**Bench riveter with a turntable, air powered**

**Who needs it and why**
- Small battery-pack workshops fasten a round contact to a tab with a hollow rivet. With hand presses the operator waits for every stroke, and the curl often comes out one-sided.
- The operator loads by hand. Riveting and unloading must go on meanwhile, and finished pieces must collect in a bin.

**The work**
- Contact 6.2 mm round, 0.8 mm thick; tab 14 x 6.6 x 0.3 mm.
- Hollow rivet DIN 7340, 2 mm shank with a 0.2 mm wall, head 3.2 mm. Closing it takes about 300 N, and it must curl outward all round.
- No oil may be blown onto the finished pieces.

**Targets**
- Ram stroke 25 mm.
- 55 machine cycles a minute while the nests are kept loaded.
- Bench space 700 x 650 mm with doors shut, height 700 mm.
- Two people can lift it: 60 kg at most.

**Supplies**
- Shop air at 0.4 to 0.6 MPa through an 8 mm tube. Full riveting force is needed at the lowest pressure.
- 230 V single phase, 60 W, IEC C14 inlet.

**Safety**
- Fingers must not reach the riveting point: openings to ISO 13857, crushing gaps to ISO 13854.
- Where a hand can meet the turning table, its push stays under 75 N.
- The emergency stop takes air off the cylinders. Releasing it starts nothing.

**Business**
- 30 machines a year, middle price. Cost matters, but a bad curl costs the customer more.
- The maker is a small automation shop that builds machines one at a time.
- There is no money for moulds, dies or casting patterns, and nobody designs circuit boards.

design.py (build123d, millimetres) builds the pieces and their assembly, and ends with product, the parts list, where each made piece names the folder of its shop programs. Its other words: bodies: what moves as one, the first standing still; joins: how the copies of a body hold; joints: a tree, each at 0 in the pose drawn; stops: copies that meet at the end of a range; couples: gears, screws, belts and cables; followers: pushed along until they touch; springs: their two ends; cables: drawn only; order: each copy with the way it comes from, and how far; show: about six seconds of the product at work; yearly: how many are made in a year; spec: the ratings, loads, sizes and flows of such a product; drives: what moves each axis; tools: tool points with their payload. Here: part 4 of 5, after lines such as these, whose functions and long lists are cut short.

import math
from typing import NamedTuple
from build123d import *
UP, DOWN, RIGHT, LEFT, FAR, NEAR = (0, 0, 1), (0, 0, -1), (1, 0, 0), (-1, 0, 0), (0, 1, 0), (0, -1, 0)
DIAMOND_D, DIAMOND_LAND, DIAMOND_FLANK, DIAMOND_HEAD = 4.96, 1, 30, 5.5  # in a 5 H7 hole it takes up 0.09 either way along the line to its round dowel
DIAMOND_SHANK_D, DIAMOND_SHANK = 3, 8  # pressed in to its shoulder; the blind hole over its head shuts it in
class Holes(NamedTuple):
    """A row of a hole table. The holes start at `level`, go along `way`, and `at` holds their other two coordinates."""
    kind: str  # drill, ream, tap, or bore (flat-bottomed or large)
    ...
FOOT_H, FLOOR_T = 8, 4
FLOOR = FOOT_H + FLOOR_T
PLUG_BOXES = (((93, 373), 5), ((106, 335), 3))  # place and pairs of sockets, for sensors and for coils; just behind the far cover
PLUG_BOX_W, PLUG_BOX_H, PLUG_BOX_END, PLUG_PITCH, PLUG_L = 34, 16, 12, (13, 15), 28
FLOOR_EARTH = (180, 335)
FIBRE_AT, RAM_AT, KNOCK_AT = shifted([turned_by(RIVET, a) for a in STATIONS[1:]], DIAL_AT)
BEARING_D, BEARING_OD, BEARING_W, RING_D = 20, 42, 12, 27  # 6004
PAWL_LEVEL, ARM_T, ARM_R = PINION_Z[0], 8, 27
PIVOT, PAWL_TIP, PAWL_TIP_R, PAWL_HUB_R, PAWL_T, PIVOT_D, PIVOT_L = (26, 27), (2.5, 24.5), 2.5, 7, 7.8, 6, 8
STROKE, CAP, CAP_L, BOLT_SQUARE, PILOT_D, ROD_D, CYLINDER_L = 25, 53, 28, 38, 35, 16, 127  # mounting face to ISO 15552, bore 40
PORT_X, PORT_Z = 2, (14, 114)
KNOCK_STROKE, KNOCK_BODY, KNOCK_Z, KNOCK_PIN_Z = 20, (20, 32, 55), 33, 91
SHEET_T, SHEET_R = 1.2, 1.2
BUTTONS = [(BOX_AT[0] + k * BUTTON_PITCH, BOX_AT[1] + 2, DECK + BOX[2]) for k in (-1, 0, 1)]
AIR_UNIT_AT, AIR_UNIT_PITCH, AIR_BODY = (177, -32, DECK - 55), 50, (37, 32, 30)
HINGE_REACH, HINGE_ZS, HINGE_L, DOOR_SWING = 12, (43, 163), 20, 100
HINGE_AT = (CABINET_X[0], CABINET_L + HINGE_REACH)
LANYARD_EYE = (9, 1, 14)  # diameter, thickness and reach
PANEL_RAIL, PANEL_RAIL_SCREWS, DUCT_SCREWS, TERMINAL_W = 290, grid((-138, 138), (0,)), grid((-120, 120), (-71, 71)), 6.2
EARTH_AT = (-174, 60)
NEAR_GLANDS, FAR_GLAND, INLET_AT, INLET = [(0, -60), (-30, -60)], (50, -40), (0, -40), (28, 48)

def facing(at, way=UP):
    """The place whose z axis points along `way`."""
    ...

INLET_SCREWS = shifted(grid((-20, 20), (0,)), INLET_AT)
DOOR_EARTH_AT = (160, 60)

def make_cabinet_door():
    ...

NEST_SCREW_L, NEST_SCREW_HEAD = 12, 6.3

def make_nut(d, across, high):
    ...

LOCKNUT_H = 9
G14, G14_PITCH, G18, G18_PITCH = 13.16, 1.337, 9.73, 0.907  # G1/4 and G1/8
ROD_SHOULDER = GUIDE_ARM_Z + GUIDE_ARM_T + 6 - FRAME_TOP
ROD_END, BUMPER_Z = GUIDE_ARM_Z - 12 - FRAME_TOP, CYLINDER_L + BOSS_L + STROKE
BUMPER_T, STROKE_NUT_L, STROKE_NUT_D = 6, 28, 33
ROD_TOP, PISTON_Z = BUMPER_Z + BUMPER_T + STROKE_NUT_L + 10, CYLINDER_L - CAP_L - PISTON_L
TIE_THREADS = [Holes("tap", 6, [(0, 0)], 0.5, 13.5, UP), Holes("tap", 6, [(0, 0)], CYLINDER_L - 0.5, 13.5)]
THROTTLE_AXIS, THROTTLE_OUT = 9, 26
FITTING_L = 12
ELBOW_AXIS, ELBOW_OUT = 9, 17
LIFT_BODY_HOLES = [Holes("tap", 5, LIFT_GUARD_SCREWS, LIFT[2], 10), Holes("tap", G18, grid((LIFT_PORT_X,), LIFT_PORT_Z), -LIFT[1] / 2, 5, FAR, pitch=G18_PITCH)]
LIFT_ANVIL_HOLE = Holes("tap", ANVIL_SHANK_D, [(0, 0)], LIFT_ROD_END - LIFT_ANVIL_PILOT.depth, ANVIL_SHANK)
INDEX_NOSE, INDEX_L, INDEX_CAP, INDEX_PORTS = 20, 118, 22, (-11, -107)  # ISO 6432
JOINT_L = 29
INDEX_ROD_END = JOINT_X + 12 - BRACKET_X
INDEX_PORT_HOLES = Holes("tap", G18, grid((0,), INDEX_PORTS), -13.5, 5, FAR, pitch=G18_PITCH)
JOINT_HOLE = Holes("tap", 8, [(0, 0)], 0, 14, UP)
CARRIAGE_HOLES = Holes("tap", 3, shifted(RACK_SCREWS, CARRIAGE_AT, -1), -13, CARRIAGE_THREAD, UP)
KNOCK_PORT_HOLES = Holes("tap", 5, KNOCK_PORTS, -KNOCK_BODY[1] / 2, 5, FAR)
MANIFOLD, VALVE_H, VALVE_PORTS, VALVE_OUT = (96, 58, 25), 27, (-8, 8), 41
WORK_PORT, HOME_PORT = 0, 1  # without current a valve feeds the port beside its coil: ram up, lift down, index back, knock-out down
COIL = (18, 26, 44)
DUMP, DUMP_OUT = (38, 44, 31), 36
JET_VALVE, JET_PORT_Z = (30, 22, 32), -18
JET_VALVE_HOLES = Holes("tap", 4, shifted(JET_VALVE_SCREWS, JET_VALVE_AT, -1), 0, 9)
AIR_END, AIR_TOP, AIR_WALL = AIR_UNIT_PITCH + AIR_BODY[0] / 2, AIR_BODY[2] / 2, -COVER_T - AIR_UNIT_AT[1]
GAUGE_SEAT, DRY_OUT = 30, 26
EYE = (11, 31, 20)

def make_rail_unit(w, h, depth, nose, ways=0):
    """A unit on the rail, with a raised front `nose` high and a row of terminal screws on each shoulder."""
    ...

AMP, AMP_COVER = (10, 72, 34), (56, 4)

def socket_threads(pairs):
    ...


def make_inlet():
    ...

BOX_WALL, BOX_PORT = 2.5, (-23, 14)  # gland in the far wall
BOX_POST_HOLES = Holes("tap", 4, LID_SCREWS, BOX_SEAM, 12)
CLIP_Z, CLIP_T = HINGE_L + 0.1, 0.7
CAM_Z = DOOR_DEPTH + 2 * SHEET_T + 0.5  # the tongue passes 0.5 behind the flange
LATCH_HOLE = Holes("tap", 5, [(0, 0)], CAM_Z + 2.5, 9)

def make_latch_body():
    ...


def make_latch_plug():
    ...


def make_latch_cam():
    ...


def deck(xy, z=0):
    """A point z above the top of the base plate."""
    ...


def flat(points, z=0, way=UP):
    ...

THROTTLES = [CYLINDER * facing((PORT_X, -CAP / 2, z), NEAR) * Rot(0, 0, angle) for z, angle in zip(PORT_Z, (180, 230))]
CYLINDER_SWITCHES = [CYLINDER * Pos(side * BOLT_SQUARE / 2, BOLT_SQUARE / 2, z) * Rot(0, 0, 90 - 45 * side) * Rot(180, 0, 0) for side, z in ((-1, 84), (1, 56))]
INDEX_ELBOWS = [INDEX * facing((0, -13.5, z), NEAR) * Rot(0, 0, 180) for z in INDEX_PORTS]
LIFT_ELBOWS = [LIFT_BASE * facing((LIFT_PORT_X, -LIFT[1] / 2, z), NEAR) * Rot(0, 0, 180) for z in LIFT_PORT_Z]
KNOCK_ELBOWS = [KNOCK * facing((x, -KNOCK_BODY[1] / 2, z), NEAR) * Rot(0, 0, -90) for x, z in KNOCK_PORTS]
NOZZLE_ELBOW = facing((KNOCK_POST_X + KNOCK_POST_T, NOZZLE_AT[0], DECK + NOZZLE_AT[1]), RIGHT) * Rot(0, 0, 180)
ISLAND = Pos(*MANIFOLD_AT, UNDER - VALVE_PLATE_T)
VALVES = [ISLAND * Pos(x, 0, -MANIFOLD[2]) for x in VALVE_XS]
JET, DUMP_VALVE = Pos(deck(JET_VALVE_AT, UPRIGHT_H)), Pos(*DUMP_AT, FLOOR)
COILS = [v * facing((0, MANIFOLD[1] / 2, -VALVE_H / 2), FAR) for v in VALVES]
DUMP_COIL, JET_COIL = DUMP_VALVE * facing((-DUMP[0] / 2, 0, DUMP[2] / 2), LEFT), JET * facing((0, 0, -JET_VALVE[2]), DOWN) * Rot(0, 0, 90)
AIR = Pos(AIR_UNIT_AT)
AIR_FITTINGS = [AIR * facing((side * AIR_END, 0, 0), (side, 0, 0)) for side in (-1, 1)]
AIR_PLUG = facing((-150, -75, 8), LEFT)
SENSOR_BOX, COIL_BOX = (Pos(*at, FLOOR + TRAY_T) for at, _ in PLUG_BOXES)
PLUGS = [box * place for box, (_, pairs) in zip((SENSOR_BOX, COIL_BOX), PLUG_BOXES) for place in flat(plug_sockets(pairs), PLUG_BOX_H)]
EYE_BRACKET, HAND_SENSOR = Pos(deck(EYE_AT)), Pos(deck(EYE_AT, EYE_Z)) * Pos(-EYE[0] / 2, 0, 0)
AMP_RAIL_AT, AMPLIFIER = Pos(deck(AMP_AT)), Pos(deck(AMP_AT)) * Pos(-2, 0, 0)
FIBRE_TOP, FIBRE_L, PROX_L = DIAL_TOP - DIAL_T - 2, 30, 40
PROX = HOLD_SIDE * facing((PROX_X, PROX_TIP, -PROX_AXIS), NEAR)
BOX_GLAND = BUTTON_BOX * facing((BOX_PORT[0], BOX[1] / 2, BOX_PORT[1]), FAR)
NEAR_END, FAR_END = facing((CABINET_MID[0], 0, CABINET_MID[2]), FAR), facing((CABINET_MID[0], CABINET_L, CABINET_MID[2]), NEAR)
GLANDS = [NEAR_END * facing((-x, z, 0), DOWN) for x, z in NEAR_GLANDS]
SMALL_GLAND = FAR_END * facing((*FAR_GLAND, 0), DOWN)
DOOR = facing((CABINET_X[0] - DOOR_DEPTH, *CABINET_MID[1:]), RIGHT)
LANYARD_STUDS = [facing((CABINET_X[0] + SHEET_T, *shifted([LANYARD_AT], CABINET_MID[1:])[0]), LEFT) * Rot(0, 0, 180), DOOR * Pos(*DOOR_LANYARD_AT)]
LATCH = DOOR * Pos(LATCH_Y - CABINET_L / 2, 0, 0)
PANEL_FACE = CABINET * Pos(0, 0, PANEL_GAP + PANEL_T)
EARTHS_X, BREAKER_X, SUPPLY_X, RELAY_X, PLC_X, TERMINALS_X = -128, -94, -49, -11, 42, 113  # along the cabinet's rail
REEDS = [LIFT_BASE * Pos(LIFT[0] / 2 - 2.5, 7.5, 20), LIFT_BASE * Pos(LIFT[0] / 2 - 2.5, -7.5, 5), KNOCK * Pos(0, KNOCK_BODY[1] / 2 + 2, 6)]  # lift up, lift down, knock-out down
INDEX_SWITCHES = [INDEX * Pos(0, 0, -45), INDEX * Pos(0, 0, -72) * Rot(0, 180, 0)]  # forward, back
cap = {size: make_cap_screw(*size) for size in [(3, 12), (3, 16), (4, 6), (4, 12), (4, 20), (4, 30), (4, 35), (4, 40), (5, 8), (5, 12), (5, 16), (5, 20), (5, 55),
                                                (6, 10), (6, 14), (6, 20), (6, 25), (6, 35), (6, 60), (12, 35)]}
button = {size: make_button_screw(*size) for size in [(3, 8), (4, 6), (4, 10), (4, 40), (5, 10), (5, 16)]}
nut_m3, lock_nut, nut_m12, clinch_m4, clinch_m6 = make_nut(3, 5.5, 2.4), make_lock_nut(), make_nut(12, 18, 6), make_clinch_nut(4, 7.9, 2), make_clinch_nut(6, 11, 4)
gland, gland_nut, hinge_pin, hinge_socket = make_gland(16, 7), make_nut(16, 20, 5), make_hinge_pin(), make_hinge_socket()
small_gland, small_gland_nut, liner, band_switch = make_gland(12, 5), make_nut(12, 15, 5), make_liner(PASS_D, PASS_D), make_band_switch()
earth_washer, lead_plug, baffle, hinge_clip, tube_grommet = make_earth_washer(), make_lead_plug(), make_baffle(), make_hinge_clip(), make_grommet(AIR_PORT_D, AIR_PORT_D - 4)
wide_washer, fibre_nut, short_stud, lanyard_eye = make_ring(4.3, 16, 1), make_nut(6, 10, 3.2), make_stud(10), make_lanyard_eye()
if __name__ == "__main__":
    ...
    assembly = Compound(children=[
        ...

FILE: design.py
        PANEL_FACE * Pos(EARTHS_X, 0, 0) * make_rail_unit(5 * TERMINAL_W, 50, 45, 20, 5),  # Earth terminals-1
        PANEL_FACE * Pos(BREAKER_X, 0, 0) * make_rail_unit(36, 82, 74, 45, 2),  # Breaker-1
        PANEL_FACE * Pos(SUPPLY_X, 0, 0) * make_rail_unit(40, 90, 107, 60, 6),  # Power supply-1
        PANEL_FACE * Pos(RELAY_X, 0, 0) * make_rail_unit(22.5, 90, 110, 56, 4),  # Safety relay-1
        PANEL_FACE * Pos(PLC_X, 0, 0) * make_rail_unit(75, 90, 82, 54, 16),  # PLC-1
        PANEL_FACE * Pos(TERMINALS_X, 0, 0) * make_rail_unit(10 * TERMINAL_W, 60, 56, 24, 10),  # Cabinet terminals-1
        FAR_END * facing((*INLET_AT, 0), DOWN) * make_inlet(),  # Mains inlet-1
        *[FAR_END * place * button[3, 8] for place in flat(INLET_SCREWS, -3, DOWN)],  # Inlet screw
        *[FAR_END * place * nut_m3 for place in flat(INLET_SCREWS, SHEET_T)],  # Inlet nut
        *[place * gland for place in GLANDS],  # Trunk gland
        *[place * Pos(0, 0, -SHEET_T - 5) * gland_nut for place in GLANDS],  # Trunk gland nut
        *[place * small_gland for place in (SMALL_GLAND, BOX_GLAND)],  # Button gland
        *[place * Pos(0, 0, -wall - 5) * small_gland_nut for place, wall in ((SMALL_GLAND, SHEET_T), (BOX_GLAND, BOX_WALL))],  # Button gland nut
        DOOR * make_cabinet_door(),  # Cabinet door-1
        *[Pos(*HINGE_AT, z) * hinge_pin for z in HINGE_ZS],  # Hinge pin
        *[Pos(*HINGE_AT, z) * hinge_socket for z in HINGE_ZS],  # Hinge socket
        *[Pos(*HINGE_AT, z + CLIP_Z) * hinge_clip for z in HINGE_ZS],  # Hinge clip
        *[place * short_stud for place in LANYARD_STUDS],  # Lanyard stud
        *[place * Pos(0, 0, SHEET_T) * lanyard_eye for place in LANYARD_STUDS],  # Lanyard eye
        *[place * Pos(0, 0, SHEET_T + LANYARD_EYE[1]) * lock_nut for place in LANYARD_STUDS],  # Lanyard nut
        LATCH * make_latch_body(),  # Latch body-1
        LATCH * Pos(0, 0, SHEET_T) * make_nut(19, 24, 4),  # Latch nut-1
        LATCH * make_latch_plug(),  # Latch plug-1
        LATCH * make_latch_cam(),  # Latch cam-1
        LATCH * Pos(0, 0, CAM_Z + 3) * cap[5, 8],  # Latch screw-1
    ])


# ================================================================ tubes and cables
def spot(place, *point):
    return tuple((place * Pos(*point)).position)


def lead(d, finish, *corners, widest=12, ends_on="frame"):
    """A tube or cable through the given corners, each rounded as far as its neighbours allow, to `widest` diameters."""
    points = [Vector(*p) for p in corners]
    legs = [b - a for a, b in zip(points, points[1:])]
    turns = [0, *(math.tan(math.radians(a.get_angle(b)) / 2) for a, b in zip(legs, legs[1:])), 0]
    room = [leg.length / max(a + b, 1e-6) for leg, a, b in zip(legs, turns, turns[1:])]
    stations = [(points[0], legs[0])]
    for k in range(1, len(legs)):
        back = min(widest * d, room[k - 1], room[k]) * turns[k]
        stations += [(points[k] - legs[k - 1].normalized() * back, legs[k - 1]), (points[k] + legs[k].normalized() * back, legs[k])]
    stations.append((points[-1], legs[-1]))
    kept = [s for s, following in zip(stations[1:], stations[2:]) if (s[0] - following[0]).length > 1.5 and (s[0] - points[0]).length > 1.5]
    through = [["frame", [round(v, 2) for v in p], [round(v, 3) for v in way.normalized()]] for p, way in (stations[0], *kept, stations[-1])]
    through[-1][0] = ends_on
    return {"d": d, "finish": finish, "through": through}


def to_valve(station, port, z):
    x, y, end = spot(VALVES[station], 0, VALVE_PORTS[port], -VALVE_OUT)
    return (x, y, z), (x, y, end)


def to_plug(k):
    """The end of a lead: along its own lane under the base plate, and down to the plug k."""
    x, y, z = spot(PLUGS[k], 0, 0, PLUG_L)
    lane = z + 14 + (y - spot(PLUGS[10], 0, 0, 0)[1]) / 2
    return (x, 290, lane), (x, y, lane), (x, y, z)


def outlet(place, axis, end, straight):
    return spot(place, end, 0, axis), spot(place, end + straight, 0, axis)


def in_cabinet(*points):
    return [spot(PANEL_FACE, *p) for p in points]


def ducted(finish, start, end, side, depth):
    """A wire between two units on the rail, each given as (x, half its height), through the upper or lower duct."""
    duct = side * DUCT_SCREWS[-1][1]
    return lead(2.5, finish, *in_cabinet((start[0], side * start[1], depth), (start[0], duct, depth), (end[0], duct, depth), (end[0], side * end[1], depth)), widest=4)


TUBE, GREY, BLACK = "clear", "#a9aaa4 plastic", "black rubber"
BROWN, BLUE_WIRE, RED, EARTH = "#6b3f22 plastic", "#2a56b8 plastic", "#c0281e plastic", "#8fb82a plastic"
TUBES = [
    lead(8, TUBE, spot(AIR_PLUG, 0, 0, 0), (-90, -75, 8), (-5, -34, 75), (45, -32, 115), spot(AIR_FITTINGS[0], 0, 0, FITTING_L)),  # shop air
    lead(8, TUBE, spot(AIR_FITTINGS[1], 0, 0, FITTING_L), (285, -32, 115), (345, -32, 70), (345, 25, 70), (330, 62, 27.5), spot(DUMP_VALVE, 0, -DUMP_OUT, DUMP[2] / 2)),
    lead(8, TUBE, spot(DUMP_VALVE, 0, DUMP_OUT, DUMP[2] / 2), (330, 205, 27.5), (385, 205, 80), (385, 74, 137.5), spot(ISLAND, MANIFOLD[0] / 2 + 14, 0, -MANIFOLD[2] / 2)),
    lead(8, TUBE, *outlet(THROTTLES[1], THROTTLE_AXIS, THROTTLE_OUT, 48), (203, 145, 458), (184, 138, 418), (173, 128, 372), (165, 116, 304), (154, 107, 221), (154, 107, 42), *to_valve(0, WORK_PORT, 42)),
    lead(8, TUBE, *outlet(THROTTLES[0], THROTTLE_AXIS, THROTTLE_OUT, 16), (208, 152.5, 450), (194, 134, 408), (181, 123, 366), (167, 108, 313), (154, 98, 231), (154, 98, 54), *to_valve(0, HOME_PORT, 54)),
    lead(6, TUBE, *outlet(LIFT_ELBOWS[1], ELBOW_AXIS, ELBOW_OUT, 24), (155, 89, 222), (154, 90, 150), (154, 90, 30), *to_valve(1, HOME_PORT, 30)),
    lead(6, TUBE, *outlet(LIFT_ELBOWS[0], ELBOW_AXIS, ELBOW_OUT, 24), (154, 78, 206), (154, 82, 150), (154, 82, 21), *to_valve(1, WORK_PORT, 21)),
    lead(6, TUBE, *outlet(INDEX_ELBOWS[0], ELBOW_AXIS, ELBOW_OUT, 30), (290, 150, 60), *to_valve(2, HOME_PORT, 60)),
    lead(6, TUBE, *outlet(INDEX_ELBOWS[1], ELBOW_AXIS, ELBOW_OUT, 40), (160, 140, 92), (292, 135, 50), *to_valve(2, WORK_PORT, 50)),
    lead(4, TUBE, *outlet(KNOCK_ELBOWS[0], ELBOW_AXIS, ELBOW_OUT, 8), (320, 233.5, 178), (320, 233.5, 56), *to_valve(3, WORK_PORT, 56)),
    lead(4, TUBE, *outlet(KNOCK_ELBOWS[1], ELBOW_AXIS, ELBOW_OUT, 30), (326, 233.5, 185), (326, 233.5, 66), *to_valve(3, HOME_PORT, 66)),
    lead(4, TUBE, spot(JET, -26, 0, JET_PORT_Z), (272, 109, 406), (280, 98, 331), (286, 100, 285), (305, 111, 200), (305, 111, 136), (285, 111, 136), (202, 111, 136), (202, 40, 60),
         (202, -32, 60), spot(AIR, AIR_UNIT_PITCH / 2, 0, -DRY_OUT), widest=5),
    lead(4, TUBE, spot(JET, 0, 26, JET_PORT_Z), (315, 180, 406), (352, 190, 350), *outlet(NOZZLE_ELBOW, ELBOW_AXIS, ELBOW_OUT, 26)[::-1]),
]
FIELD_CABLES = [
    lead(4, GREY, spot(CYLINDER_SWITCHES[0], 0.5, 9, -8), (249, 224, 537), (235, 207, 553), (228, 205, 582), (208, 217, 582), (218, 217, 608), (228, 203, 584), (238, 200, 544),
         (234, 170, 530), (242, 142, 516), (266, 130, 478), (272, 121, 448), (240, 114.5, 444), (202, 114, 445), (197, 124, 401), (190, 134, 356), (162, 121, 296),
         (152, 115, 216), (152, 115, 114), (108, 170, 112), *to_plug(7)),
    lead(4, GREY, spot(CYLINDER_SWITCHES[1], 0.5, 9, 14), spot(CYLINDER_SWITCHES[1], 0.5, 9, 32), (334, 190, 456), (347, 163, 453), (341, 141, 451), (312, 132, 448), (274, 118, 448), (240, 111, 444),
         (200, 109, 445), (197, 118, 398), (192, 129, 352), (168, 120, 296), (156, 115, 216), (156, 115, 108), (112, 176, 106), *to_plug(2)),
    lead(3, BLACK, spot(REEDS[0], 0, 0, 0), spot(REEDS[0], 0, 0, -13), (338, 205, 224), (336, 222, 200), (325, 227.5, 180), (325, 227.5, 96), (160, 262, 100), *to_plug(8)),
    lead(3, BLACK, spot(REEDS[1], 0, 0, 22), spot(REEDS[1], 0, 0, 38), (344, 184, 263), (344, 210, 226), (338, 225, 202), (323, 230.5, 184), (323, 230.5, 88), (160, 268, 92), *to_plug(4)),
    lead(3, BLACK, spot(REEDS[2], 0, 0, 0), spot(REEDS[2], 0, 0, -18), (321, 227.5, 191), (321, 227.5, 103), (165, 274, 103), *to_plug(9)),
    lead(3, BLACK, spot(INDEX_SWITCHES[0], 0, -12.8, 0), spot(INDEX_SWITCHES[0], 0, -12.8, -11), (78, 203, 108), (80, 240, 104), *to_plug(6)),
    lead(3, BLACK, spot(INDEX_SWITCHES[1], 0, -12.8, 0), spot(INDEX_SWITCHES[1], 0, -12.8, -11), (73, 203, 108), (67, 240, 104), *to_plug(5)),
    lead(2.5, EARTH, (FLOOR_EARTH[0] - 4, FLOOR_EARTH[1], FLOOR + 1.4), (FLOOR_EARTH[0] - 16, FLOOR_EARTH[1], FLOOR + 1.4), spot(COIL_BOX, 42, 0, 8), spot(COIL_BOX, 31.5, 0, 8)),
    lead(3, BLACK, spot(PROX, 0, 0, -PROX_L), spot(PROX, 0, 0, -PROX_L - 22), (130, 246, 92), *to_plug(3)),
    *(lead(3, BLACK, spot(coil, 0, 0, COIL[2]), spot(coil, 0, 0, COIL[2] + 14), (240, 172 + 5 * k, 74 - 4 * k), (135 + 5 * k, 200 + 5 * k, 70 - 4 * k), *to_plug(plug))
      for k, (coil, plug) in enumerate(zip(COILS, (13, 10, 14, 11)))),
    lead(3, BLACK, spot(DUMP_COIL, 0, 0, COIL[2]), (235, 130, 27.5), (150, 230, 45), *to_plug(12)),
    lead(3, BLACK, spot(JET_COIL, 0, 0, COIL[2]), (315, 109, 300), (328, 102, 210), (309.5, 113.5, 190), (309.5, 113.5, 135), (335, 165, 135), (335, 190, 82), (160, 240, 78), *to_plug(15)),
    lead(3.5, BLACK, spot(HAND_SENSOR, 0, -EYE[1] / 2 - 3, 9), (223.5, 312, 191), (223, 296, 194), (215, 278, 198), (201, 260, 199), (185, 222, 199), (162, 166, 192), (153, 143, 190), (141, 82, 184), (126, 26, 184),
         (108, -12, 181), (81, -26, 115), (81, 18, 116), (76, 60, 112), (60, 170, 84), *to_plug(0)),
    lead(2.2, BLACK, deck(FIBRE_AT, FIBRE_TOP - FIBRE_L), (197, 238, 248), (206, 262, 222), (201, 254, 199), (188, 221, 199), (165, 165, 192), (156, 141, 190), (181, 112, 197), spot(AMPLIFIER, 0, AMP[1] / 2, 27)),
    lead(3.5, BLACK, spot(AMPLIFIER, 0, -AMP[1] / 2, 16), (181, -8, 186), (181, -8, 84), (108, -9, 84), (83, -18, 109), (83, 18, 110), (90, 60, 100), (80, 170, 84), *to_plug(1)),
]
TRUNKS = [
    lead(7, BLACK, spot(SENSOR_BOX, -35, -PLUG_BOX_W / 2, 8), (58, 130, 24), (62, 70, 116), (73, 22, 117), (71, -26, 116), (5, -18, 62), (-45, -40, 43), (-109, -68, 43),
         (-109, -25, 43), (-109, 10, 43), (-109, 30, 43), *in_cabinet((120, -21, 84), (120, -21, 48))),
    lead(7, BLACK, spot(COIL_BOX, -22, -PLUG_BOX_W / 2, 8), (84, 120, 24), (72, 60, 102), (77, 24, 108), (75, -28, 107), (8, -22, 50), (-50, -49, 32), (-139, -72, 43),
         (-139, -25, 43), (-139, 10, 43), (-139, 30, 43), *in_cabinet((100, -21, 114), (100, -21, 48))),
    lead(5, BLACK, spot(BOX_GLAND, 0, 0, -10), spot(BOX_GLAND, 0, 0, 40), (50, 406, 148), (-7, 406, 148), (-7, 325, 148), (-7, 325, 184), (-7, 414, 184), (-20, 420, 120), (-59, 456, 90),
         (-59, 456, 63), (-59, 378, 63), *in_cabinet((-160, 71, 30), (96, 71, 30), (96, 30, 30)), widest=3.2),
]
BUTTON_WIRES = [  # the cores of the button cable
    lead(1.5, finish, spot(BOX_GLAND, 0, 0, -10), spot(BOX_GLAND, 0, 0, -22), (x + side, 318, 181), (x + side, 302, 181), (x + side, 302, 205), (x + side, y - 20, 205), widest=4)
    for (x, y, _), contacts in zip(BUTTONS, ((-7, 7), (-7, 7), (0,))) for middle in contacts for side, finish in ((middle - 3, RED), (middle + 3, BLUE_WIRE))
]
LANYARD_ENDS = [[spot(place, LANYARD_EYE[2] + out, 0, SHEET_T + 1.5) for out in (0, 30)] for place in LANYARD_STUDS]
LANYARD = lead(1.5, "stainless steel", *LANYARD_ENDS[0], (-211, 330, 150), (-213, 300, 86), (-215, 262, 130), *LANYARD_ENDS[1][::-1], ends_on="door")  # stops the door
EARTH_WAYS = [EARTHS_X + k * TERMINAL_W for k in (-2, -1, 0, 1, 2)]
CABINET_WIRES = [
    lead(2.5, BROWN, *in_cabinet((-176, -32, 90), (BREAKER_X - 9, -32, 90), (BREAKER_X - 9, -32, 66))),
    lead(2.5, BLUE_WIRE, *in_cabinet((-176, -44, 90), (BREAKER_X + 9, -40, 90), (BREAKER_X + 9, -32, 66))),
    lead(2.5, EARTH, *in_cabinet((-176, -38, 77), (-160, -38, 77), (EARTH_WAYS[0], -17.5, 62), (EARTH_WAYS[0], -17.5, 37))),
    lead(2.5, EARTH, *in_cabinet((EARTH_WAYS[0], 25, 25), (EARTH_WAYS[0], 44, 25), (*EARTH_AT, 25), (*EARTH_AT, -2)), widest=4),
    lead(2.5, EARTH, *in_cabinet((EARTH_WAYS[1], 17.5, 37), (EARTH_WAYS[1], 17.5, 75)), (-130, 360, 40), (-175, 360, 40), (-180, 360, 163), spot(DOOR, *DOOR_EARTH_AT, 12), ends_on="door"),
    ducted(EARTH, (EARTH_WAYS[3], 25), (SUPPLY_X + 12, 45), 1, 25), ducted(EARTH, (EARTH_WAYS[3], 25), (TERMINALS_X + 4.5 * TERMINAL_W, 30), -1, 11),
    ducted(BROWN, (BREAKER_X - 12, 41), (SUPPLY_X - 12, 45), 1, 16), ducted(BLUE_WIRE, (BREAKER_X + 12, 41), (SUPPLY_X, 45), 1, 20),
    ducted(RED, (SUPPLY_X - 12, 45), (84, 30), -1, 14), ducted(BLUE_WIRE, (SUPPLY_X, 45), (96, 30), -1, 18),
    ducted(RED, (SUPPLY_X + 12, 45), (12, 45), -1, 22), ducted(BLUE_WIRE, (SUPPLY_X, 45), (24, 45), -1, 26), ducted(RED, (SUPPLY_X + 12, 45), (RELAY_X, 45), -1, 30),
    ducted(RED, (RELAY_X, 45), (108, 30), -1, 34), ducted(BLACK, (60, 45), (120, 30), -1, 26),
    ducted(RED, (RELAY_X, 45), (84, 30), 1, 14), ducted(BLACK, (48, 45), (108, 30), 1, 18), ducted(BLACK, (60, 45), (120, 30), 1, 22),
    ducted(BLUE_WIRE, (RELAY_X, 45), (96, 30), 1, 26), ducted(BLACK, (RELAY_X, 45), (24, 45), 1, 30),  # the relay's reset, and its signal contact
]


# ================================================================ product
def made(name, material, finish):
    return {name: {"folder": name.lower().replace(" ", "_"), "material": material, "finish": finish}}


def standard(what, *names, finish="blackened steel"):
    return {name: {"bought": what, "finish": finish} for name in names}


def bought(name, what, finish, material, grams, *threads, **more):
    return {name: {"bought": what, "finish": finish, "material": material, "grams": grams, **({"threads": list(threads)} if threads else {}), **more}}


def male(d, pitch, start, end):
    return {"male": True, "d": d, "pitch": pitch, "from": [0, 0, start], "to": [0, 0, end]}


def female(d, pitch, start, end):
    return {**male(d, pitch, start, end), "male": False}


def tapped(*table):
    return [{"male": False, "d": row.d, "pitch": row.thread_pitch(), "from": list(p), "to": list(Vector(*p) + Vector(*row.way) * row.depth)} for row in table for p in row.mouths()]


def n(name, *which):
    """Copies of a piece: n("Post", 4) is all four, n("Post", 2, 3) the second to the third."""
    first, last = (1, *which)[-2:] if which else (1, 1)
    return [f"{name}-{k}" for k in range(first, last + 1)]


def one(*names):
    return [name if name[-1].isdigit() or name[0] == "@" else f"{name}-1" for name in names]


def put(copies, way=UP, travel=40, **more):
    return {"put": one(copies) if isinstance(copies, str) else copies, "from": list(way), "travel": travel, **more}


def led(copy, *path):
    return {"put": one(copy), "path": [list(move) for move in path]}


def group(name, first, *steps):
    return {"group": name, "steps": [{"put": one(first) if isinstance(first, str) else first}, *steps]}


def joined(how, firsts, seconds):
    firsts, seconds = (one(s) if isinstance(s, str) else s for s in (firsts, seconds))
    return [[a, seconds[k * len(seconds) // len(firsts)], how] for k, a in enumerate(firsts)]


BLUE, BEIGE, BRIGHT, STAINLESS, ALUMINIUM, BLACK_STEEL = "#1f78d2 paint", "#d3d9c2 paint", "nickel", "stainless steel", "aluminium", "blackened steel"
BLACK_PLASTIC, WHITE, LIGHT, COLLAR = "#1c1d20 plastic", "#f0f0ec plastic", "#cfd0cb plastic", "#4a62d0 plastic"
S235, C45, CRMO, MNCR, O1 = "mild steel S235", "steel C45", "alloy steel 42CrMo4", "case-hardening steel 16MnCr5", "tool steel O1"
V2A, AL, DC01, PHENOLIC, PC = "stainless steel 304", "aluminium 6061-T6", "steel DC01", "phenolic laminate", "PC"
MAIN_CYLINDER = "air cylinder, bore 40, through rod, lengthened rod end, stroke 50 set by its nut to 25, 1 MPa"
LIFT_CYLINDER, INDEX_CYLINDER = "flat compact air cylinder, oval piston as bore 50, stroke 15, non-rotating rod, 1 MPa", "air cylinder ISO 6432, bore 20, stroke 50, adjustable cushions, 1 MPa"
KNOCK_CYLINDER, GUIDE = "free-mount air cylinder, bore 16, stroke 20, 0.7 MPa", "linear guide MGN12C, rail 100"
THROTTLE, FITTING = "meter-out elbow G1/4 for 8 mm tube", "push-in fitting G1/4 for 8 mm tube"
ISLAND_UNIT, DUMP_UNIT, JET_UNIT = "valve manifold, four 5/2 solenoid valves 24 V 2.5 W", "soft-start dump valve 3/2, 24 V 3 W", "solenoid valve 3/2, 24 V 2.5 W"
AIR_UNIT, GAUGE = "filter, regulator, branch piece and lubricator G1/4, 0.9 MPa", "pressure gauge 40 mm, 1 MPa"
EYE_UNIT, BOX_UNIT, LEGEND = "photoelectric sensor, diffuse, 24 V 30 mA", "control box for three 22 mm units, IP65", "legend holder for 22 mm units"
STOP_UNIT, START_UNIT, MODE_UNIT = "mushroom operator head 22 mm, latching, twist release", "flush operator head 22 mm, spring return", "selector operator head 22 mm, two detents"
HINGE_UNIT, LATCH_UNIT = "weld-on hinge 40, grooved pin", "quarter-turn cam latch 19"
AMP_UNIT = "fibre optic amplifier 24 V 40 mA, rail clip"
cap_port = lambda x, z: tapped(Holes("tap", G14, [(x, z)], -CAP / 2, 10, FAR, pitch=G14_PITCH))

PIECES = {
    **made("Base plate", S235, BLUE), **made("Floor plate", S235, BLUE), **made("Post", AL, ALUMINIUM), **made("Rear cover", V2A, STAINLESS), **made("Side cover", V2A, STAINLESS),
    **made("Terminal tray", V2A, STAINLESS), **made("Valve plate", AL, ALUMINIUM), **made("Left upright", S235, BLUE), **made("Right upright", S235, BLUE),
    **made("Top plate", S235, BLUE), **made("Guide arm", S235, BLUE), **made("Finger guard", PC, "clear"), **made("Lift guard", AL, ALUMINIUM), **made("Hub cap", AL, ALUMINIUM), **made("Nut guard", AL, ALUMINIUM), **made("Knockout guard", AL, ALUMINIUM), **made("Brake screw", C45, BLACK_STEEL),
    **made("Punch holder", C45, BLACK_STEEL), **made("Punch", O1, "steel"), **made("Dial", C45, BRIGHT), **made("Nest", CRMO, BRIGHT), **made("Housing plate", C45, BRIGHT),
    **made("Spindle housing", C45, BRIGHT), **made("Spindle", C45, "steel"), **made("Bearing spacer", C45, "steel"), **made("Brake pad", PHENOLIC, "#7a4a26 plastic"),
    **made("End washer", C45, BLACK_STEEL), **made("Pawl spring", "spring steel", "steel"), **made("Brake spring", "spring steel", "steel"), **made("Pin spring", "spring steel", "steel"),
    **made("Pinion", C45, BLACK_STEEL), **made("Rack", C45, BLACK_STEEL), **made("Ratchet", CRMO, BLACK_STEEL), **made("Pawl", CRMO, BLACK_STEEL),
    **made("Pawl stop", CRMO, BLACK_STEEL), **made("Pawl arm", C45, BLACK_STEEL), **made("Pawl block", C45, BLACK_STEEL), **made("Cylinder bracket", AL, ALUMINIUM),
    **made("Riser", S235, BLUE), **made("Bridge", S235, BLUE), **made("Anvil", MNCR, "steel"), **made("Centring pin", O1, "steel"), **made("Knockout post", S235, BLUE), **made("Knockout pin", CRMO, BLACK_STEEL),
    **made("Nozzle", "copper", "copper"), **made("Hood", V2A, STAINLESS), **made("Chute", V2A, STAINLESS), **made("Baffle", V2A, STAINLESS), **made("Bin wall", V2A, STAINLESS), **made("Bin floor", V2A, STAINLESS),
    **made("Hand sensor bracket", V2A, STAINLESS), **made("Fibre bracket", V2A, STAINLESS), **made("Cabinet shell", DC01, BEIGE), **made("Cabinet top", DC01, BEIGE), **made("Cabinet near end", DC01, BEIGE),
    **made("Cabinet far end", DC01, BEIGE), **made("Cabinet door", DC01, BEIGE), **made("Mounting panel", "galvanised steel DX51D", "zinc steel"), **made("Cabinet spacer", AL, ALUMINIUM),

    **standard("ISO4762 M12x35", "Corner screw"), **standard("ISO4762 M6x60", "Bridge screw"), **standard("ISO4762 M6x35", "Pawl block screw"),
    **standard("ISO4762 M6x25", "Upright screw", "Top plate screw", "Cylinder screw", "Knockout post screw"),
    **standard("ISO4762 M6x20", "Housing plate screw", "Valve plate screw"), **standard("ISO4762 M6x10", "Air unit screw"), **standard("ISO4762 M6x14", "Tray screw", "Nut guard screw"),
    **standard("ISO4762 M5x55", "Lift screw"), **standard("ISO4762 M5x20", "Cabinet screw", "Lift guard screw"), **standard("ISO4762 M5x16", "Pawl stop screw"),
    **standard("ISO4762 M5x12", "Dial screw"), **standard("ISO4762 M5x8", "Latch screw"),
    **standard("ISO4762 M4x40", "Cylinder bracket screw"), **standard("ISO4762 M4x35", "Dump valve screw"), **standard("ISO4762 M4x30", "Knockout screw", "Manifold screw"),
    **standard("ISO4762 M4x20", "Jet valve screw", "Plug box screw"), **standard("ISO4762 M4x12", "Pawl arm screw", "End screw", "Fibre bracket screw", "Bin stop", "Panel screw"),
    **standard("ISO4762 M3x16", "Hand sensor screw"), **standard("ISO4762 M3x12", "Rack screw", "Rail screw", "Sensor bracket screw", "Ball bush screw"),
    **standard("ISO7380 M5x10", "Cover screw", finish=STAINLESS), **standard("ISO7380 M4x40", "Lid screw", finish="zinc steel"), **standard("ISO7380 M4x10", "Button box screw", "Hood screw", "Amplifier rail screw"),
    **standard("ISO7380 M4x6", "Panel rail screw", "Duct screw"), **standard("ISO7380 M5x16", "Guard screw", finish=STAINLESS),
    **standard("ISO7380 M3x8", "Inlet screw"), **standard("DIN6799 4", "Hinge clip"), **standard("ISO10642 M4x16", "Housing screw"),
    **standard("ISO4026 M4x4", "Anvil plug"), **standard("ISO4026 M4x8", "Punch screw"), **standard("ISO4026 M6x6", "Pawl spring screw"),
    **standard("ISO4762 M4x6", "Earth screw", finish="zinc steel"), **standard("ISO7089 M4", "Jet screw washer", finish="zinc steel"), **standard("CLINCH M4", "Panel nut", finish="zinc steel"),
    **standard("ISO7089 M12", "Corner washer", finish="zinc steel"), **standard("ISO7089 M5", "Dial washer", finish="zinc steel"),
    **standard("ISO7089 M6", "Tray washer", "Housing plate washer", "Bridge washer", "Top plate washer", "Valve plate washer", finish="zinc steel"),
    **standard("ISO4032 M3", "Hand sensor nut", "Inlet nut"), **standard("ISO10511 M4", "Earth nut", "Lanyard nut", finish="zinc steel"), **standard("CLINCH M6", "Tray nut", finish=STAINLESS),
    **standard("ISO4035 M12x1.25", "Rod nut", finish=BRIGHT), **standard("ISO4035 M8", "Index rod nut", finish=BRIGHT), **standard("ISO4035 M8x1", "Ratchet switch nut", finish=BRIGHT),
    **standard("ISO4035 M6x0.75", "Fibre head nut", finish=BRIGHT), **standard("ISO2338 5x16", "Housing plate dowel", "Riser dowel", "Lift dowel", "Upright dowel", finish="steel"),
    **standard("ISO2338 2.5x10", "Nest dowel"), **standard("ISO2338 3x10", "Hub dowel", finish="steel"), **standard("BEARING 6004", "Bearing inner ring", "Bearing outer ring", finish="steel"),
    **standard("STANDOFF M4x12", "Standoff", finish="zinc steel"), **standard("STUD M4x12", "Earth stud", finish="zinc steel"), **standard("STUD M4x10", "Lanyard stud", finish="zinc steel"),
    **standard("FOOT 20x3", "Cabinet foot", finish=BLACK),
    "Air unit nut": {"bought": "CLINCH M6", "finish": STAINLESS, "material": "stainless steel 420"},  # the hardened kind, made for stainless sheet
    **standard("GLAND M16", "Trunk gland", finish=BLACK_PLASTIC), **standard("GLAND M12", "Button gland", finish=BLACK_PLASTIC),

    **bought("Trunk gland nut", "gland locknut M16x1.5", BLACK_PLASTIC, "PA6", 1, female(16, 1.5, 0, 5)),
    **bought("Button gland nut", "gland locknut M12x1.5", BLACK_PLASTIC, "PA6", 1, female(12, 1.5, 0, 5)),
    **bought("Machine foot", "machine foot 38 with steel stud M12", BLACK_PLASTIC, "steel", 45, male(12, 1.75, FOOT_H, FOOT_H + 22)),
    **bought("Cable grommet", "grommet for a 30 mm hole", BLACK, "rubber", 2), **bought("Tube grommet", "grommet for a 14 mm hole", BLACK, "rubber", 1),
    **bought("Slot liner", "edge grommet for a slot 48 x 14", BLACK, "rubber", 2), **bought("Hole liner", "sleeve grommet for a 14 mm hole", BLACK, "rubber", 1),
    **bought("Spindle locknut", "bearing locknut KMK 4 with locking screw", BLACK_STEEL, "steel", 30, female(BEARING_D, 1, 0, LOCKNUT_H)),
    **bought("Lock bush", "headless locating bush 6 x 10 x 6, hardened and ground", "steel", "steel", 2), **bought("Key", "parallel key DIN 6885 4 x 4", "steel", "steel", 1),
    **bought("Pinion bush", "sintered bronze bush 15 x 19 x 30", "bronze", "bronze", 22), **bought("Thrust washer", "bronze thrust washer 15 x 26 x 1", "bronze", "bronze", 3),
    **bought("Pawl pivot", "shoulder screw ISO 7379 6 x 8, M5", BLACK_STEEL, "steel", 6, male(5, 0.8, -PIVOT_L, -PIVOT_L - ARM_T + 0.5)),
    **bought("Jet valve washer", "wide washer 4.3 x 16 x 1", "zinc steel", "steel", 1.5), **bought("Guide rod", "hardened linear shaft 8 h6 x 121", "chrome", "steel", 48),
    **bought("Nest screw", "countersunk screw ISO 7046 M3x12, cross recess", BRIGHT, "steel", 0.7, male(3, 0.5, 1.5 - NEST_SCREW_HEAD / 2, -NEST_SCREW_L)),
    **bought("Hub cap screw", "countersunk screw ISO 7046 M3x12, cross recess", BRIGHT, "steel", 0.7, male(3, 0.5, 1.5 - NEST_SCREW_HEAD / 2, -NEST_SCREW_L)),
    **bought("Anvil shim", "shim ring DIN 988 9 x 15, 0.1 to 1 thick", "steel", "steel", 0.4), **bought("Earth washer", "serrated lock washer DIN 6798 A4.3", "zinc steel", "steel", 0.2),
    **bought("Diamond pin", f"diamond locating pin, shank {DIAMOND_SHANK_D} m6 x {DIAMOND_SHANK}, head {DIAMOND_D} x {DIAMOND_HEAD}, hardened and ground", "steel", "steel", 1),
    **bought("Ball bush", "flanged linear ball bush LMH8UU", BRIGHT, "steel", 28),
    **bought("Rail", GUIDE, "steel", "steel", 65), **bought("Carriage", GUIDE, "steel", "steel", 34, *tapped(CARRIAGE_HOLES)),
    **bought("Floating joint", "floating joint M8 to M6", BLACK_STEEL, "steel", 40, *tapped(JOINT_HOLE), male(6, 1, JOINT_L, JOINT_L + 10)),

    **bought("Front cap", MAIN_CYLINDER, "#25282b paint", "aluminium", 170, *cap_port(PORT_X, PORT_Z[0])),
    **bought("Rear cap", MAIN_CYLINDER, "#25282b paint", "aluminium", 170, *cap_port(-PORT_X, CYLINDER_L - PORT_Z[1])),
    **bought("Barrel", MAIN_CYLINDER, ALUMINIUM, "aluminium", 150), **bought("Tie bolt", MAIN_CYLINDER, BRIGHT, "steel", 38, *tapped(*TIE_THREADS)),
    **bought("Rod seal", MAIN_CYLINDER, "#1f8a5c plastic", "TPU", 3), **bought("Rod bush", MAIN_CYLINDER, "bronze", "bronze", 8),
    **bought("Piston rod", MAIN_CYLINDER, "chrome", "steel", 440, male(12, 1.25, ROD_END, ROD_SHOULDER), male(12, 1.25, BUMPER_Z + BUMPER_T, ROD_TOP)),
    **bought("Piston seal", MAIN_CYLINDER, BLACK, "rubber NBR", 1), **bought("Wear band", MAIN_CYLINDER, WHITE, "acetal (POM)", 8), **bought("Bumper", MAIN_CYLINDER, WHITE, "PA6", 5),
    **bought("Stroke nut", MAIN_CYLINDER, BRIGHT, "steel", 165, female(12, 1.25, 0, STROKE_NUT_L)),
    **bought("Throttle stem", THROTTLE, "brass", "brass", 30, male(G14, G14_PITCH, 0, -8)), **bought("Throttle body", THROTTLE, BLACK_PLASTIC, "PA6", 5),
    **bought("Throttle knob", THROTTLE, BRIGHT, "brass", 4), **bought("Throttle nut", THROTTLE, BRIGHT, "brass", 2), **bought("Throttle collar", THROTTLE, COLLAR, "acetal (POM)", 1),
    **bought("Lift cylinder", LIFT_CYLINDER, ALUMINIUM, "aluminium", 520, *tapped(*LIFT_BODY_HOLES)), **bought("Lift slide", LIFT_CYLINDER, "chrome", "steel", 120, *tapped(LIFT_ANVIL_HOLE)),
    **bought("Index cylinder", INDEX_CYLINDER, ALUMINIUM, "aluminium", 150, male(22, 1.5, 0, INDEX_NOSE), *tapped(INDEX_PORT_HOLES)),
    **bought("Index rod", INDEX_CYLINDER, "chrome", "steel", 65, male(8, 1.25, INDEX_ROD_END - 20, INDEX_ROD_END)),
    **bought("Index cylinder nut", "cylinder nose nut M22x1.5", BRIGHT, "steel", 18, female(22, 1.5, 0, 7)),
    **bought("Knockout cylinder", KNOCK_CYLINDER, ALUMINIUM, "aluminium", 65, *tapped(KNOCK_PORT_HOLES)),
    **bought("Knockout rod", KNOCK_CYLINDER, "chrome", "steel", 16, male(5, 0.8, KNOCK_PIN_Z - KNOCK_Z, KNOCK_PIN_Z - KNOCK_Z + 6)),
    **bought("Small throttle", "meter-out elbow G1/8 for 6 mm tube", WHITE, "PA6", 14, male(G18, G18_PITCH, 0, -4)),
    **bought("Index regulator", "pressure-reducing elbow G1/8 for 6 mm tube, 0.2 MPa, with meter-out throttle", WHITE, "PA6", 25, male(G18, G18_PITCH, 0, -4)),
    **bought("Knockout throttle", "meter-out elbow M5 for 4 mm tube", WHITE, "PA6", 6, male(5, 0.8, 0, -4)),
    **bought("Elbow", "meter-in elbow M5 for 4 mm tube", WHITE, "PA6", 6, male(5, 0.8, 0, -4)),
    **bought("Manifold", ISLAND_UNIT, ALUMINIUM, "aluminium", 330), **bought("Silencer", ISLAND_UNIT, "bronze", "bronze", 9),
    **bought("Valve", ISLAND_UNIT, ALUMINIUM, "aluminium", 85), **bought("Valve coil", ISLAND_UNIT, BLACK_PLASTIC, "PA6", 45),
    **bought("Dump valve", DUMP_UNIT, ALUMINIUM, "aluminium", 160), **bought("Dump valve coil", DUMP_UNIT, BLACK_PLASTIC, "PA6", 45),
    **bought("Jet valve", JET_UNIT, ALUMINIUM, "aluminium", 60, *tapped(JET_VALVE_HOLES)), **bought("Jet valve coil", JET_UNIT, BLACK_PLASTIC, "PA6", 45),
    **bought("Air unit", AIR_UNIT, "#d5d6d2 paint", "aluminium", 480, *tapped(*(Holes("tap", G14, [(0, 0)], s * AIR_END, 10, (-s, 0, 0), pitch=G14_PITCH) for s in (-1, 1)),
                                                                           Holes("tap", G18, [(0, 0)], -GAUGE_SEAT, 8, FAR, pitch=G18_PITCH))),

    **bought("Air unit panel", AIR_UNIT, "#5568c8 plastic", "ABS", 2), **bought("Bowl", AIR_UNIT, "clear", "PC", 16), **bought("Sight dome", AIR_UNIT, BLACK_PLASTIC, "PC", 4),
    **bought("Gauge stem", GAUGE, "brass", "brass", 12, male(G18, G18_PITCH, 0, -6)), **bought("Gauge", GAUGE, BLACK_PLASTIC, "ABS", 45),
    **bought("Fitting", FITTING, "brass", "brass", 16, male(G14, G14_PITCH, 0, -8)), **bought("Fitting collar", FITTING, COLLAR, "acetal (POM)", 1),
    **bought("Air plug", "quick coupling plug for 8 mm tube", BRIGHT, "steel", 25),

    **bought("Ram switch", "reed switch 24 V 100 mA with clip", BRIGHT, "zinc", 14), **bought("Reed switch", "reed switch 24 V 100 mA with clip, slim", BLACK_PLASTIC, "PA6", 2),
    **bought("Index switch", "reed switch 24 V 100 mA with band clip", BLACK_PLASTIC, "PA6", 4),
    **bought("Hose tie", "cable tie 100 x 2.5", WHITE, "PA6", 0.3), **bought("Cable tie", "cable tie 60 x 2.5", WHITE, "PA6", 0.2), **bought("Lead tie", "cable tie 60 x 2.5, cut short", WHITE, "PA6", 0.1),
    **bought("Ratchet switch", "inductive proximity sensor M8, 24 V 10 mA", BRIGHT, "brass", 12, male(8, 1, 0, 5 - PROX_L)),
    **bought("Hand sensor", EYE_UNIT, BLACK_PLASTIC, "ABS", 12), **bought("Sensor lens", EYE_UNIT, "#8a2420 plastic", "acrylic", 0.2),
    **bought("Fibre head", "reflective fibre optic head M6", BLACK_STEEL, "brass", 4, male(6, 0.75, 0, 5 - FIBRE_L)),
    **bought("Fibre amplifier", AMP_UNIT, BLACK_PLASTIC, "PC", 23), **bought("Amplifier cover", AMP_UNIT, "#33393c plastic", "PC", 2), **bought("Rail stop", "end stop, rail clip", "zinc steel", "steel", 8),
    **bought("Amplifier rail", "DIN rail TS35 x 7.5, 57 long", "#c4b267 paint", "steel", 19),
    **bought("Panel rail", "DIN rail TS35 x 7.5, 290 long", "zinc steel", "steel", 100),
    **bought("Sensor box", "terminal box with ten M8 sockets and moulded trunk, 24 V 2 A", BLACK_PLASTIC, "PA6", 75, *tapped(socket_threads(PLUG_BOXES[0][1]))),
    **bought("Coil box", "terminal box with six M8 sockets, earth lead and moulded trunk, 24 V 2 A", BLACK_PLASTIC, "PA6", 55, *tapped(socket_threads(PLUG_BOXES[1][1]))),
    **bought("Lead plug", "plug M8, three pins, keyed, 24 V 3 A", BLACK_PLASTIC, "PA6", 5, male(8, 1, 0, -6)),
    **bought("Earth terminals", "earth terminal blocks, 5 ways, spring clamps, rail clip", EARTH, "PA6", 60),
    **bought("Cabinet terminals", "three-level terminal blocks, 9 ways and earth, 24 A, rail clip", "#8d9093 plastic", "PA6", 140),
    **bought("Breaker", "circuit breaker 2-pole 230 V C6, rail clip", WHITE, "PA6", 210), **bought("Power supply", "power supply 230 V to 24 V 2.5 A 60 W, rail clip", "#3b4f86 plastic", "PC", 330),
    **bought("Safety relay", "safety relay 24 V, monitored manual reset, 3 NO 6 A and a signal contact, rail clip", "#e8c21c plastic", "PA6", 190),
    **bought("PLC", "PLC 24 V 5 W, 16 inputs, 8 transistor outputs 0.5 A, rail clip", LIGHT, "ABS", 300), **bought("Duct", "slotted wiring duct 25 x 40", "#8d9093 plastic", "PVC", 45),
    **bought("Mains inlet", "IEC C14 inlet with switch and slow fuse, 230 V 2 A", BLACK_PLASTIC, "PA6", 30),
    **bought("Button box", BOX_UNIT, BLACK_PLASTIC, "ABS", 70, *tapped(BOX_POST_HOLES)), **bought("Button box lid", BOX_UNIT, "#f4bf22 plastic", "ABS", 70),
    **bought("Legend plate", LEGEND, BLACK_PLASTIC, "ABS", 2), **bought("Legend card", LEGEND, WHITE, "ABS", 0.2),
    **bought("Contact block", "switch contact block, 1 NO and 1 NC, 24 V 3 A, with mounting clip for a 22 mm head", BLACK_PLASTIC, "PA6", 35),
    **bought("Start contacts", "switch contact block, 2 NO, 24 V 3 A, with mounting clip for a 22 mm head", BLACK_PLASTIC, "PA6", 35),
    **bought("Stop contacts", "switch contact block, 2 NC, 24 V 3 A, with mounting clip for a 22 mm head", BLACK_PLASTIC, "PA6", 35),
    **bought("Stop bezel", STOP_UNIT, "chrome", "zinc", 35), **bought("Stop mushroom", STOP_UNIT, "#e03a3c plastic", "ABS", 14),
    **bought("Start bezel", START_UNIT, "chrome", "zinc", 35), **bought("Start button", START_UNIT, "#f0c010 plastic", "ABS", 4),
    **bought("Mode bezel", MODE_UNIT, "chrome", "zinc", 35), **bought("Mode knob", MODE_UNIT, BLACK_PLASTIC, "ABS", 6),
    **bought("Hinge pin", HINGE_UNIT, BEIGE, S235, 16), **bought("Hinge socket", HINGE_UNIT, BEIGE, S235, 11),
    **bought("Lanyard eye", "swaged eye M4 of a 1.5 mm wire rope lanyard", STAINLESS, "steel", 1),
    **bought("Latch body", LATCH_UNIT, "chrome", "zinc", 30, male(19, 1, 0, CAM_Z - 1)), **bought("Latch plug", LATCH_UNIT, "chrome", "zinc", 15, *tapped(LATCH_HOLE)),
    **bought("Latch nut", "latch nut M19x1", "zinc steel", "steel", 6, female(19, 1, 0, 4)), **bought("Latch cam", "latch tongue 32", "zinc steel", "steel", 13),
    **bought("Workpiece", "battery contact and tab with a hollow rivet", "brass", "brass", 0.5, prop=True),
    **bought("Loose tab", "offcut of tab strip", "copper", "copper", 0.4, prop=True),
}

BODIES = {
    "frame": [],  # with the bin, which only stands on the plate against its stop, and slides out to be emptied
    "ram": one("Piston rod", "Wear band", "Bumper", "Stroke nut", "Guide arm", "Guide rod", "Punch holder", "Punch", "Punch screw") + n("Piston seal", 2) + n("Rod nut", 2),
    "dial": one("Dial", "Spindle", "Bearing spacer", "Spindle locknut", "Hub dowel", "Thrust washer", "Key", "Ratchet", "End washer", "End screw") + n("Bearing inner ring", 2)
    + n("Dial washer", 3) + n("Dial screw", 3) + one("Hub cap") + n("Hub cap screw", 2) + n("Lock bush", 4) + n("Nest dowel", 8) + n("Nest", 4) + n("Nest screw", 16) + n("Workpiece", 3),
    "rack": one("Rack", "Carriage", "Index rod", "Index rod nut", "Floating joint") + n("Rack screw", 4),
    "pinion": one("Pinion", "Pinion bush", "Pawl arm", "Pawl pivot", "Pawl spring", "Pawl spring screw") + n("Pawl arm screw", 3),
    "drive pawl": ["Pawl-1"], "holding pawl": ["Pawl-2"],
    "lift": one("Lift slide", "Anvil shim", "Anvil", "Pin spring", "Anvil plug"), "centring pin": one("Centring pin"),
    "knockout": one("Knockout rod", "Knockout pin"),
    "stop": one("Stop mushroom"), "start": one("Start button"), "mode": one("Mode knob"),
    "door": one("Cabinet door", "Latch body", "Latch nut", "Earth stud-2", "Earth washer-3", "Earth nut-2", "Lanyard stud-2", "Lanyard eye-2", "Lanyard nut-2") + n("Hinge socket", 2),
    "latch": one("Latch plug", "Latch cam", "Latch screw"),
}

RAIL_UNITS = ("Earth terminals", "Breaker", "Power supply", "Safety relay", "PLC", "Cabinet terminals")

JOINS = [  # screws and rod threads on the ram, lift, knock-out, dial and indexer go in with threadlocker
    *joined("press", n("Bearing inner ring", 2), "Spindle"), *joined("press", "Pinion bush", "Pinion"),
    *joined("press", one("Housing plate dowel") + n("Upright dowel", 2), "Base plate"), *joined("press", n("Riser dowel", 4), 2 * n("Riser", 2)),
    *joined("press", n("Upright dowel", 3, 4), one("Left upright", "Right upright")), *joined("press", "Hub dowel", "Spindle"), *joined("press", n("Lock bush", 4) + n("Nest dowel", 8), "Dial"),
    *joined("press", "Guide rod", "Guide arm"), *joined("press", "Lift dowel", "Bridge"), *joined("glue", "Nozzle", "Knockout post"),  # retaining compound
    *joined("press", n("Diamond pin", 2), one("Housing plate", "Bridge")),
    *joined("glue", one("Brake screw", "Anvil plug") + n("Pawl spring screw", 2), one("Spindle housing", "Anvil", "Pawl arm", "Pawl block")),  # threadlocker, as these spring seats clamp nothing
    *joined("press", one("Slot liner") + n("Hole liner", 2), "Base plate"),
    *joined("rests", n("Workpiece", 3), n("Nest", 3)), *joined("rests", one("Bin floor", "Loose tab"), "Base plate"),
    *joined("press", n("Rod seal", 2), one("Front cap", "Rear cap")), *joined("press", n("Rod bush", 2), one("Front cap", "Rear cap")), *joined("press", "Bumper", "Piston rod"),
    *joined("press", n("Throttle knob", 2), n("Throttle stem", 2)),  # the knob turns with the throttle's needle, and is set by hand and locked by its nut
    *joined("weld", n("Bin wall", 2), "Bin floor"), *joined("weld", "Bin wall-1", "Bin wall-2"), *joined("weld", one("Chute", "Baffle-1"), "Hood"), *joined("weld", n("Baffle", 2), "Chute"),  # TIG
    *joined("weld", one("Cabinet top", "Cabinet near end", "Cabinet far end"), "Cabinet shell"), *joined("weld", one("Cabinet near end", "Cabinet far end"), "Cabinet top"),  # spot welds in the flanges
    *joined("weld", n("Hinge pin", 2), "Cabinet far end"), *joined("weld", n("Hinge socket", 2), "Cabinet door"), *joined("snap", n("Hinge clip", 2), n("Hinge pin", 2)),
    *joined("press", n("Standoff", 4) + one("Earth stud"), "Cabinet shell"), *joined("press", one("Earth stud-2", "Lanyard stud-2"), "Cabinet door"),
    *joined("press", "Lanyard stud-1", "Cabinet top"),  # standoffs and studs are self-clinching, as are the nuts below
    *joined("press", n("Panel nut", 6), "Mounting panel"), *joined("press", n("Tray nut", 2), "Floor plate"), *joined("press", n("Air unit nut", 2), "Rear cover"),
    *joined("glue", n("Cabinet foot", 2), "Cabinet shell"), *joined("snap", one("Cable grommet") + n("Tube grommet", 2), "Rear cover"),
    *joined("clamp", one(*RAIL_UNITS), "Panel rail"),
    *joined("clamp", one("Fibre amplifier", "Rail stop"), "Amplifier rail"), *joined("clamp", n("Ram switch", 2), "Barrel"),
    *joined("clamp", n("Reed switch", 3), one("Lift cylinder", "Lift cylinder", "Knockout cylinder")), *joined("clamp", n("Index switch", 2), "Index cylinder"),
    *joined("clamp", one("Stop contacts", "Start contacts", "Contact block"), one("Stop bezel", "Start bezel", "Mode bezel")),
]


def joint(name, kind, on_body, at, axis, span=None, moves=None, **more):
    return {"name": name, "type": kind, "on": on_body, "moves": moves or name, "at": list(at), "axis": list(axis), **({"range": list(span)} if span else {}), **more}


def stop(name, at, *between):
    return {"joint": name, "at": at, "between": one(*between)}


def spring(copy, place, fitted, start, end):
    return {"copy": copy, "from": [start, spot(place, 0, 0, 0)], "to": [end, spot(place, 0, 0, fitted)]}


def air_way(inlet, outlet, bore):
    return {"of": "air", "bar": 6, "in": inlet, "out": outlet, "bore": bore}


ORDER = [
    group("shaft", "Spindle", put(["Bearing outer ring-2", "Bearing inner ring-2"], DOWN, 170), put("Bearing spacer", DOWN, 160)),
    group("spindle seat", "Housing plate", put("Diamond pin-1", DOWN)),
    group("spindle unit", "Spindle housing", put("@shaft", UP, 180), put(["Bearing outer ring-1", "Bearing inner ring-1"], DOWN, 80),
          put("Spindle locknut", DOWN, 70), put("Hub dowel"), put("Brake pad", FAR), put("Brake spring", FAR), put("Brake screw", FAR),
          put("@spindle seat", DOWN, 80), put(n("Housing screw", 4), DOWN), put("Fibre bracket", LEFT), put(n("Fibre bracket screw", 2), LEFT, 60),
          put("Fibre head nut-1"), put("Fibre head", DOWN), put("Fibre head nut-2", DOWN)),
    group("pinion unit", "Pinion", put("Pinion bush"), put("Pawl arm", DOWN), put(n("Pawl arm screw", 3), DOWN),
          put("Pawl-1", DOWN), put("Pawl pivot-1", DOWN), put("Pawl spring-1", FAR), put("Pawl spring screw-1", FAR)),
    group("holding unit", "Pawl block", put("Pawl-2", DOWN), put("Pawl pivot-2", DOWN), put("Pawl spring-2", LEFT), put("Pawl spring screw-2", LEFT),
          put("Ratchet switch", LEFT), put("Ratchet switch nut", LEFT)),
    group("index unit", one("Index cylinder", "Index rod"), put("Cylinder bracket", RIGHT, 110), put("Index cylinder nut", RIGHT, 100), put("Index rod nut", RIGHT),
          put("Floating joint", RIGHT), put("Rack", RIGHT), put(one("Small throttle-3", "Index regulator"), DOWN), put(n("Index switch", 2), DOWN)),
    group("anvil unit", "Anvil", put("Centring pin", DOWN), put("Pin spring", DOWN), put("Anvil plug", DOWN)),
    group("lift seat", "Bridge", put(one("Lift dowel", "Diamond pin-2"))),
    group("lift unit", "@lift seat", put(one("Lift cylinder", "Lift slide")), put(n("Lift screw", 4), UP, 70), put("Anvil shim"), put("@anvil unit"),
          put(n("Small throttle", 2), NEAR), put(n("Reed switch", 2), RIGHT), put("Lift guard"), put(n("Lift guard screw", 2), UP, 50)),
    group("hood unit", "Hood", put("Baffle-1", DOWN), put("Chute", DOWN), put("Baffle-2", LEFT, 50)),
    group("knockout unit", "Knockout post", put("Nozzle", LEFT), put(one("Knockout cylinder", "Knockout rod"), LEFT), put(n("Knockout screw", 2), LEFT),
          put("Knockout pin", UP, 12), put("Knockout guard", LEFT), put(n("Knockout screw", 3, 4), LEFT), put(n("Knockout throttle", 2), NEAR), put("Elbow", RIGHT), put("Reed switch-3", FAR)),
    group("valve unit", "Valve plate", put(one("Manifold") + n("Silencer", 2) + n("Valve", 4) + n("Valve coil", 4), DOWN), put(n("Manifold screw", 2), DOWN, 60)),
    *(group(f"{side} riser", f"Riser-{k}", put(f"Riser dowel-{k}", DOWN), put(f"Riser dowel-{k + 2}")) for k, side in ((1, "left"), (2, "right"))),
    group("deck", "Base plate", put(one("Slot liner") + n("Hole liner", 2), DOWN),
          put(one("Housing plate dowel") + n("Upright dowel", 2)), put("@spindle unit", UP, 80), put(n("Housing plate washer", 8), UP, 20),
          put(n("Housing plate screw", 6)), put("Rail", DOWN), put(n("Rail screw", 4), DOWN), put("Carriage", RIGHT, 60),
          put("@index unit", DOWN, 60), put(n("Cylinder bracket screw", 2), DOWN, 60), put(n("Rack screw", 4), DOWN),
          put("@pinion unit", DOWN, 60), put("@holding unit", DOWN, 60), put(n("Pawl block screw", 2)), put("Pawl stop", DOWN), put(n("Pawl stop screw", 2), DOWN),
          put("Thrust washer", DOWN), put("Key", DOWN), put("Ratchet", DOWN), put("End washer", DOWN), put("End screw", DOWN),
          put("@valve unit", DOWN), put(n("Valve plate washer", 2)), put(n("Valve plate screw", 2)),
          put("@left riser"), put("@right riser"), put("@lift unit", UP, 130), put(n("Bridge washer", 2)), put(n("Bridge screw", 2), UP, 70),
          put(one("Left upright", "Right upright")), put(n("Upright screw", 4), DOWN), put(n("Upright dowel", 3, 4))),
    group("dial unit", "Dial", put(n("Lock bush", 4), DOWN), put(n("Nest dowel", 8)), put(n("Nest", 4)), put(n("Nest screw", 16))),
    group("table", "@deck", put("@dial unit", UP, 130), put(n("Dial washer", 3)), put(n("Dial screw", 3)), put("Hub cap"), put(n("Hub cap screw", 2)), put("Workpiece-3"), put("Finger guard", UP, 110), put(n("Guard screw", 2)),
          put("@knockout unit", RIGHT, 80), put(n("Knockout post screw", 2), DOWN), put("@hood unit", FAR, 120), put(n("Hood screw", 2), LEFT, 20)),
    group("head", one("Front cap", "Rear cap", "Barrel", "Piston rod", "Wear band", "Bumper", "Stroke nut") + n("Tie bolt", 4) + n("Rod seal", 2) + n("Rod bush", 2) + n("Piston seal", 2),
          put("Rod nut-2"), put("Nut guard", UP, 90), put(n("Nut guard screw", 2)), put("Rod nut-1", DOWN), *(put([f"Throttle {part}-{k}" for part in ("stem", "knob", "nut", "body", "collar")], NEAR) for k in (1, 2)),
          put("Ram switch-1", (-1, 1, 0)), put("Ram switch-2", (1, 1, 0)), put("Top plate", DOWN, 80), put(n("Cylinder screw", 4), DOWN),
          put("Ball bush"), put(n("Ball bush screw", 2)), put("Guide arm", DOWN), put("Guide rod", DOWN, 130), put("Punch holder", DOWN), put("Punch", DOWN), put("Punch screw", RIGHT),
          put(one("Jet valve", "Jet valve coil"), DOWN), put(n("Jet valve washer", 2)), put(n("Jet screw washer", 2)), put(n("Jet valve screw", 2))),
    group("rear wall", "Rear cover", put(n("Air unit nut", 2), FAR), put(one("Cable grommet") + n("Tube grommet", 2), NEAR),
          put(one("Air unit", "Sight dome") + n("Air unit panel", 5) + n("Bowl", 2), NEAR), put(n("Air unit screw", 2), NEAR, 14),
          put(["Fitting-1", "Fitting collar-1"], LEFT), put(["Fitting-2", "Fitting collar-2"], RIGHT), put(one("Gauge stem", "Gauge"), NEAR)),
    group("controls", "Button box lid", *(put([f"Legend plate-{k}", f"Legend card-{k}"]) for k in (1, 2, 3)),
          put(one("Stop bezel", "Stop mushroom")), put(one("Start bezel", "Start button")), put(one("Mode bezel", "Mode knob")), put(one("Stop contacts", "Start contacts", "Contact block"), DOWN, 50)),
    group("eye", "Hand sensor bracket", put(one("Hand sensor", "Sensor lens")), put(n("Hand sensor screw", 2), LEFT), put(n("Hand sensor nut", 2), RIGHT)),
    group("bin", "Bin floor", put("Bin wall-1"), put("Bin wall-2", UP, 100)),
    group("cabinet", "Cabinet shell", put("Cabinet top"), put("Cabinet near end", NEAR), put("Cabinet far end", FAR), put(n("Hinge pin", 2), FAR),
          put(n("Standoff", 4) + one("Earth stud", "Lanyard stud"), RIGHT), put("Lanyard eye-1", LEFT), put("Lanyard nut-1", LEFT),
          put("Earth washer-2", LEFT), put("Earth nut-1", LEFT), put(n("Cabinet foot", 2), DOWN), put("Mains inlet", FAR), put(n("Inlet screw", 2), FAR), put(n("Inlet nut", 2), NEAR),
          put(n("Trunk gland", 2), NEAR), put(n("Trunk gland nut", 2), FAR), put("Button gland-1", FAR), put("Button gland nut-1", NEAR)),
    group("panel", "Mounting panel", put(n("Panel nut", 6), RIGHT), put("Panel rail", LEFT), put(n("Panel rail screw", 2), LEFT), put(n("Duct", 2), LEFT), put(n("Duct screw", 4), LEFT, 60),
          *(put(unit, NEAR, 290) for unit in RAIL_UNITS)),
    group("door", "Cabinet door", put(n("Hinge socket", 2), FAR), put(one("Earth stud-2", "Lanyard stud-2"), LEFT),
          put(one("Earth washer-3", "Lanyard eye-2"), RIGHT), put(one("Earth nut-2", "Lanyard nut-2"), RIGHT),
          put(one("Latch body", "Latch plug"), LEFT), put("Latch nut", RIGHT), put("Latch cam", RIGHT), put("Latch screw", RIGHT)),
    group("floor", "Floor plate", put(n("Tray nut", 2), DOWN)),
    {"put": n("Machine foot", 4)}, put("@floor"), put(n("Post", 4)), put("Terminal tray"), put(n("Tray washer", 2)), put(n("Tray screw", 2)),
    put(one("Sensor box", "Coil box")), put(n("Plug box screw", 4)), put("Earth washer-1"), put("Earth screw"), put(one("Dump valve", "Dump valve coil")), put(n("Dump valve screw", 2), UP, 50),
    put("@table", UP, 100), put(n("Corner washer", 4)), put(n("Corner screw", 4), UP, 50),
    put("@head", UP, 120), put(n("Top plate washer", 4), UP, 8), put(n("Top plate screw", 4), UP, 30),
    put("@eye"), put(n("Sensor bracket screw", 2)), put("Bin stop"), put("@bin", FAR, 100),
    put("Amplifier rail"), put(n("Amplifier rail screw", 2)), put(one("Fibre amplifier", "Amplifier cover"), LEFT, 36), put("Rail stop", LEFT, 30),
    put("Button box"), put(n("Button box screw", 2)), put("Button gland-2", FAR), put("Button gland nut-2", NEAR, 20), put("@controls", UP, 60), put(n("Lid screw", 4), UP, 50),
    led("@rear wall", (0, 0, 8), (0, -60, 0)),
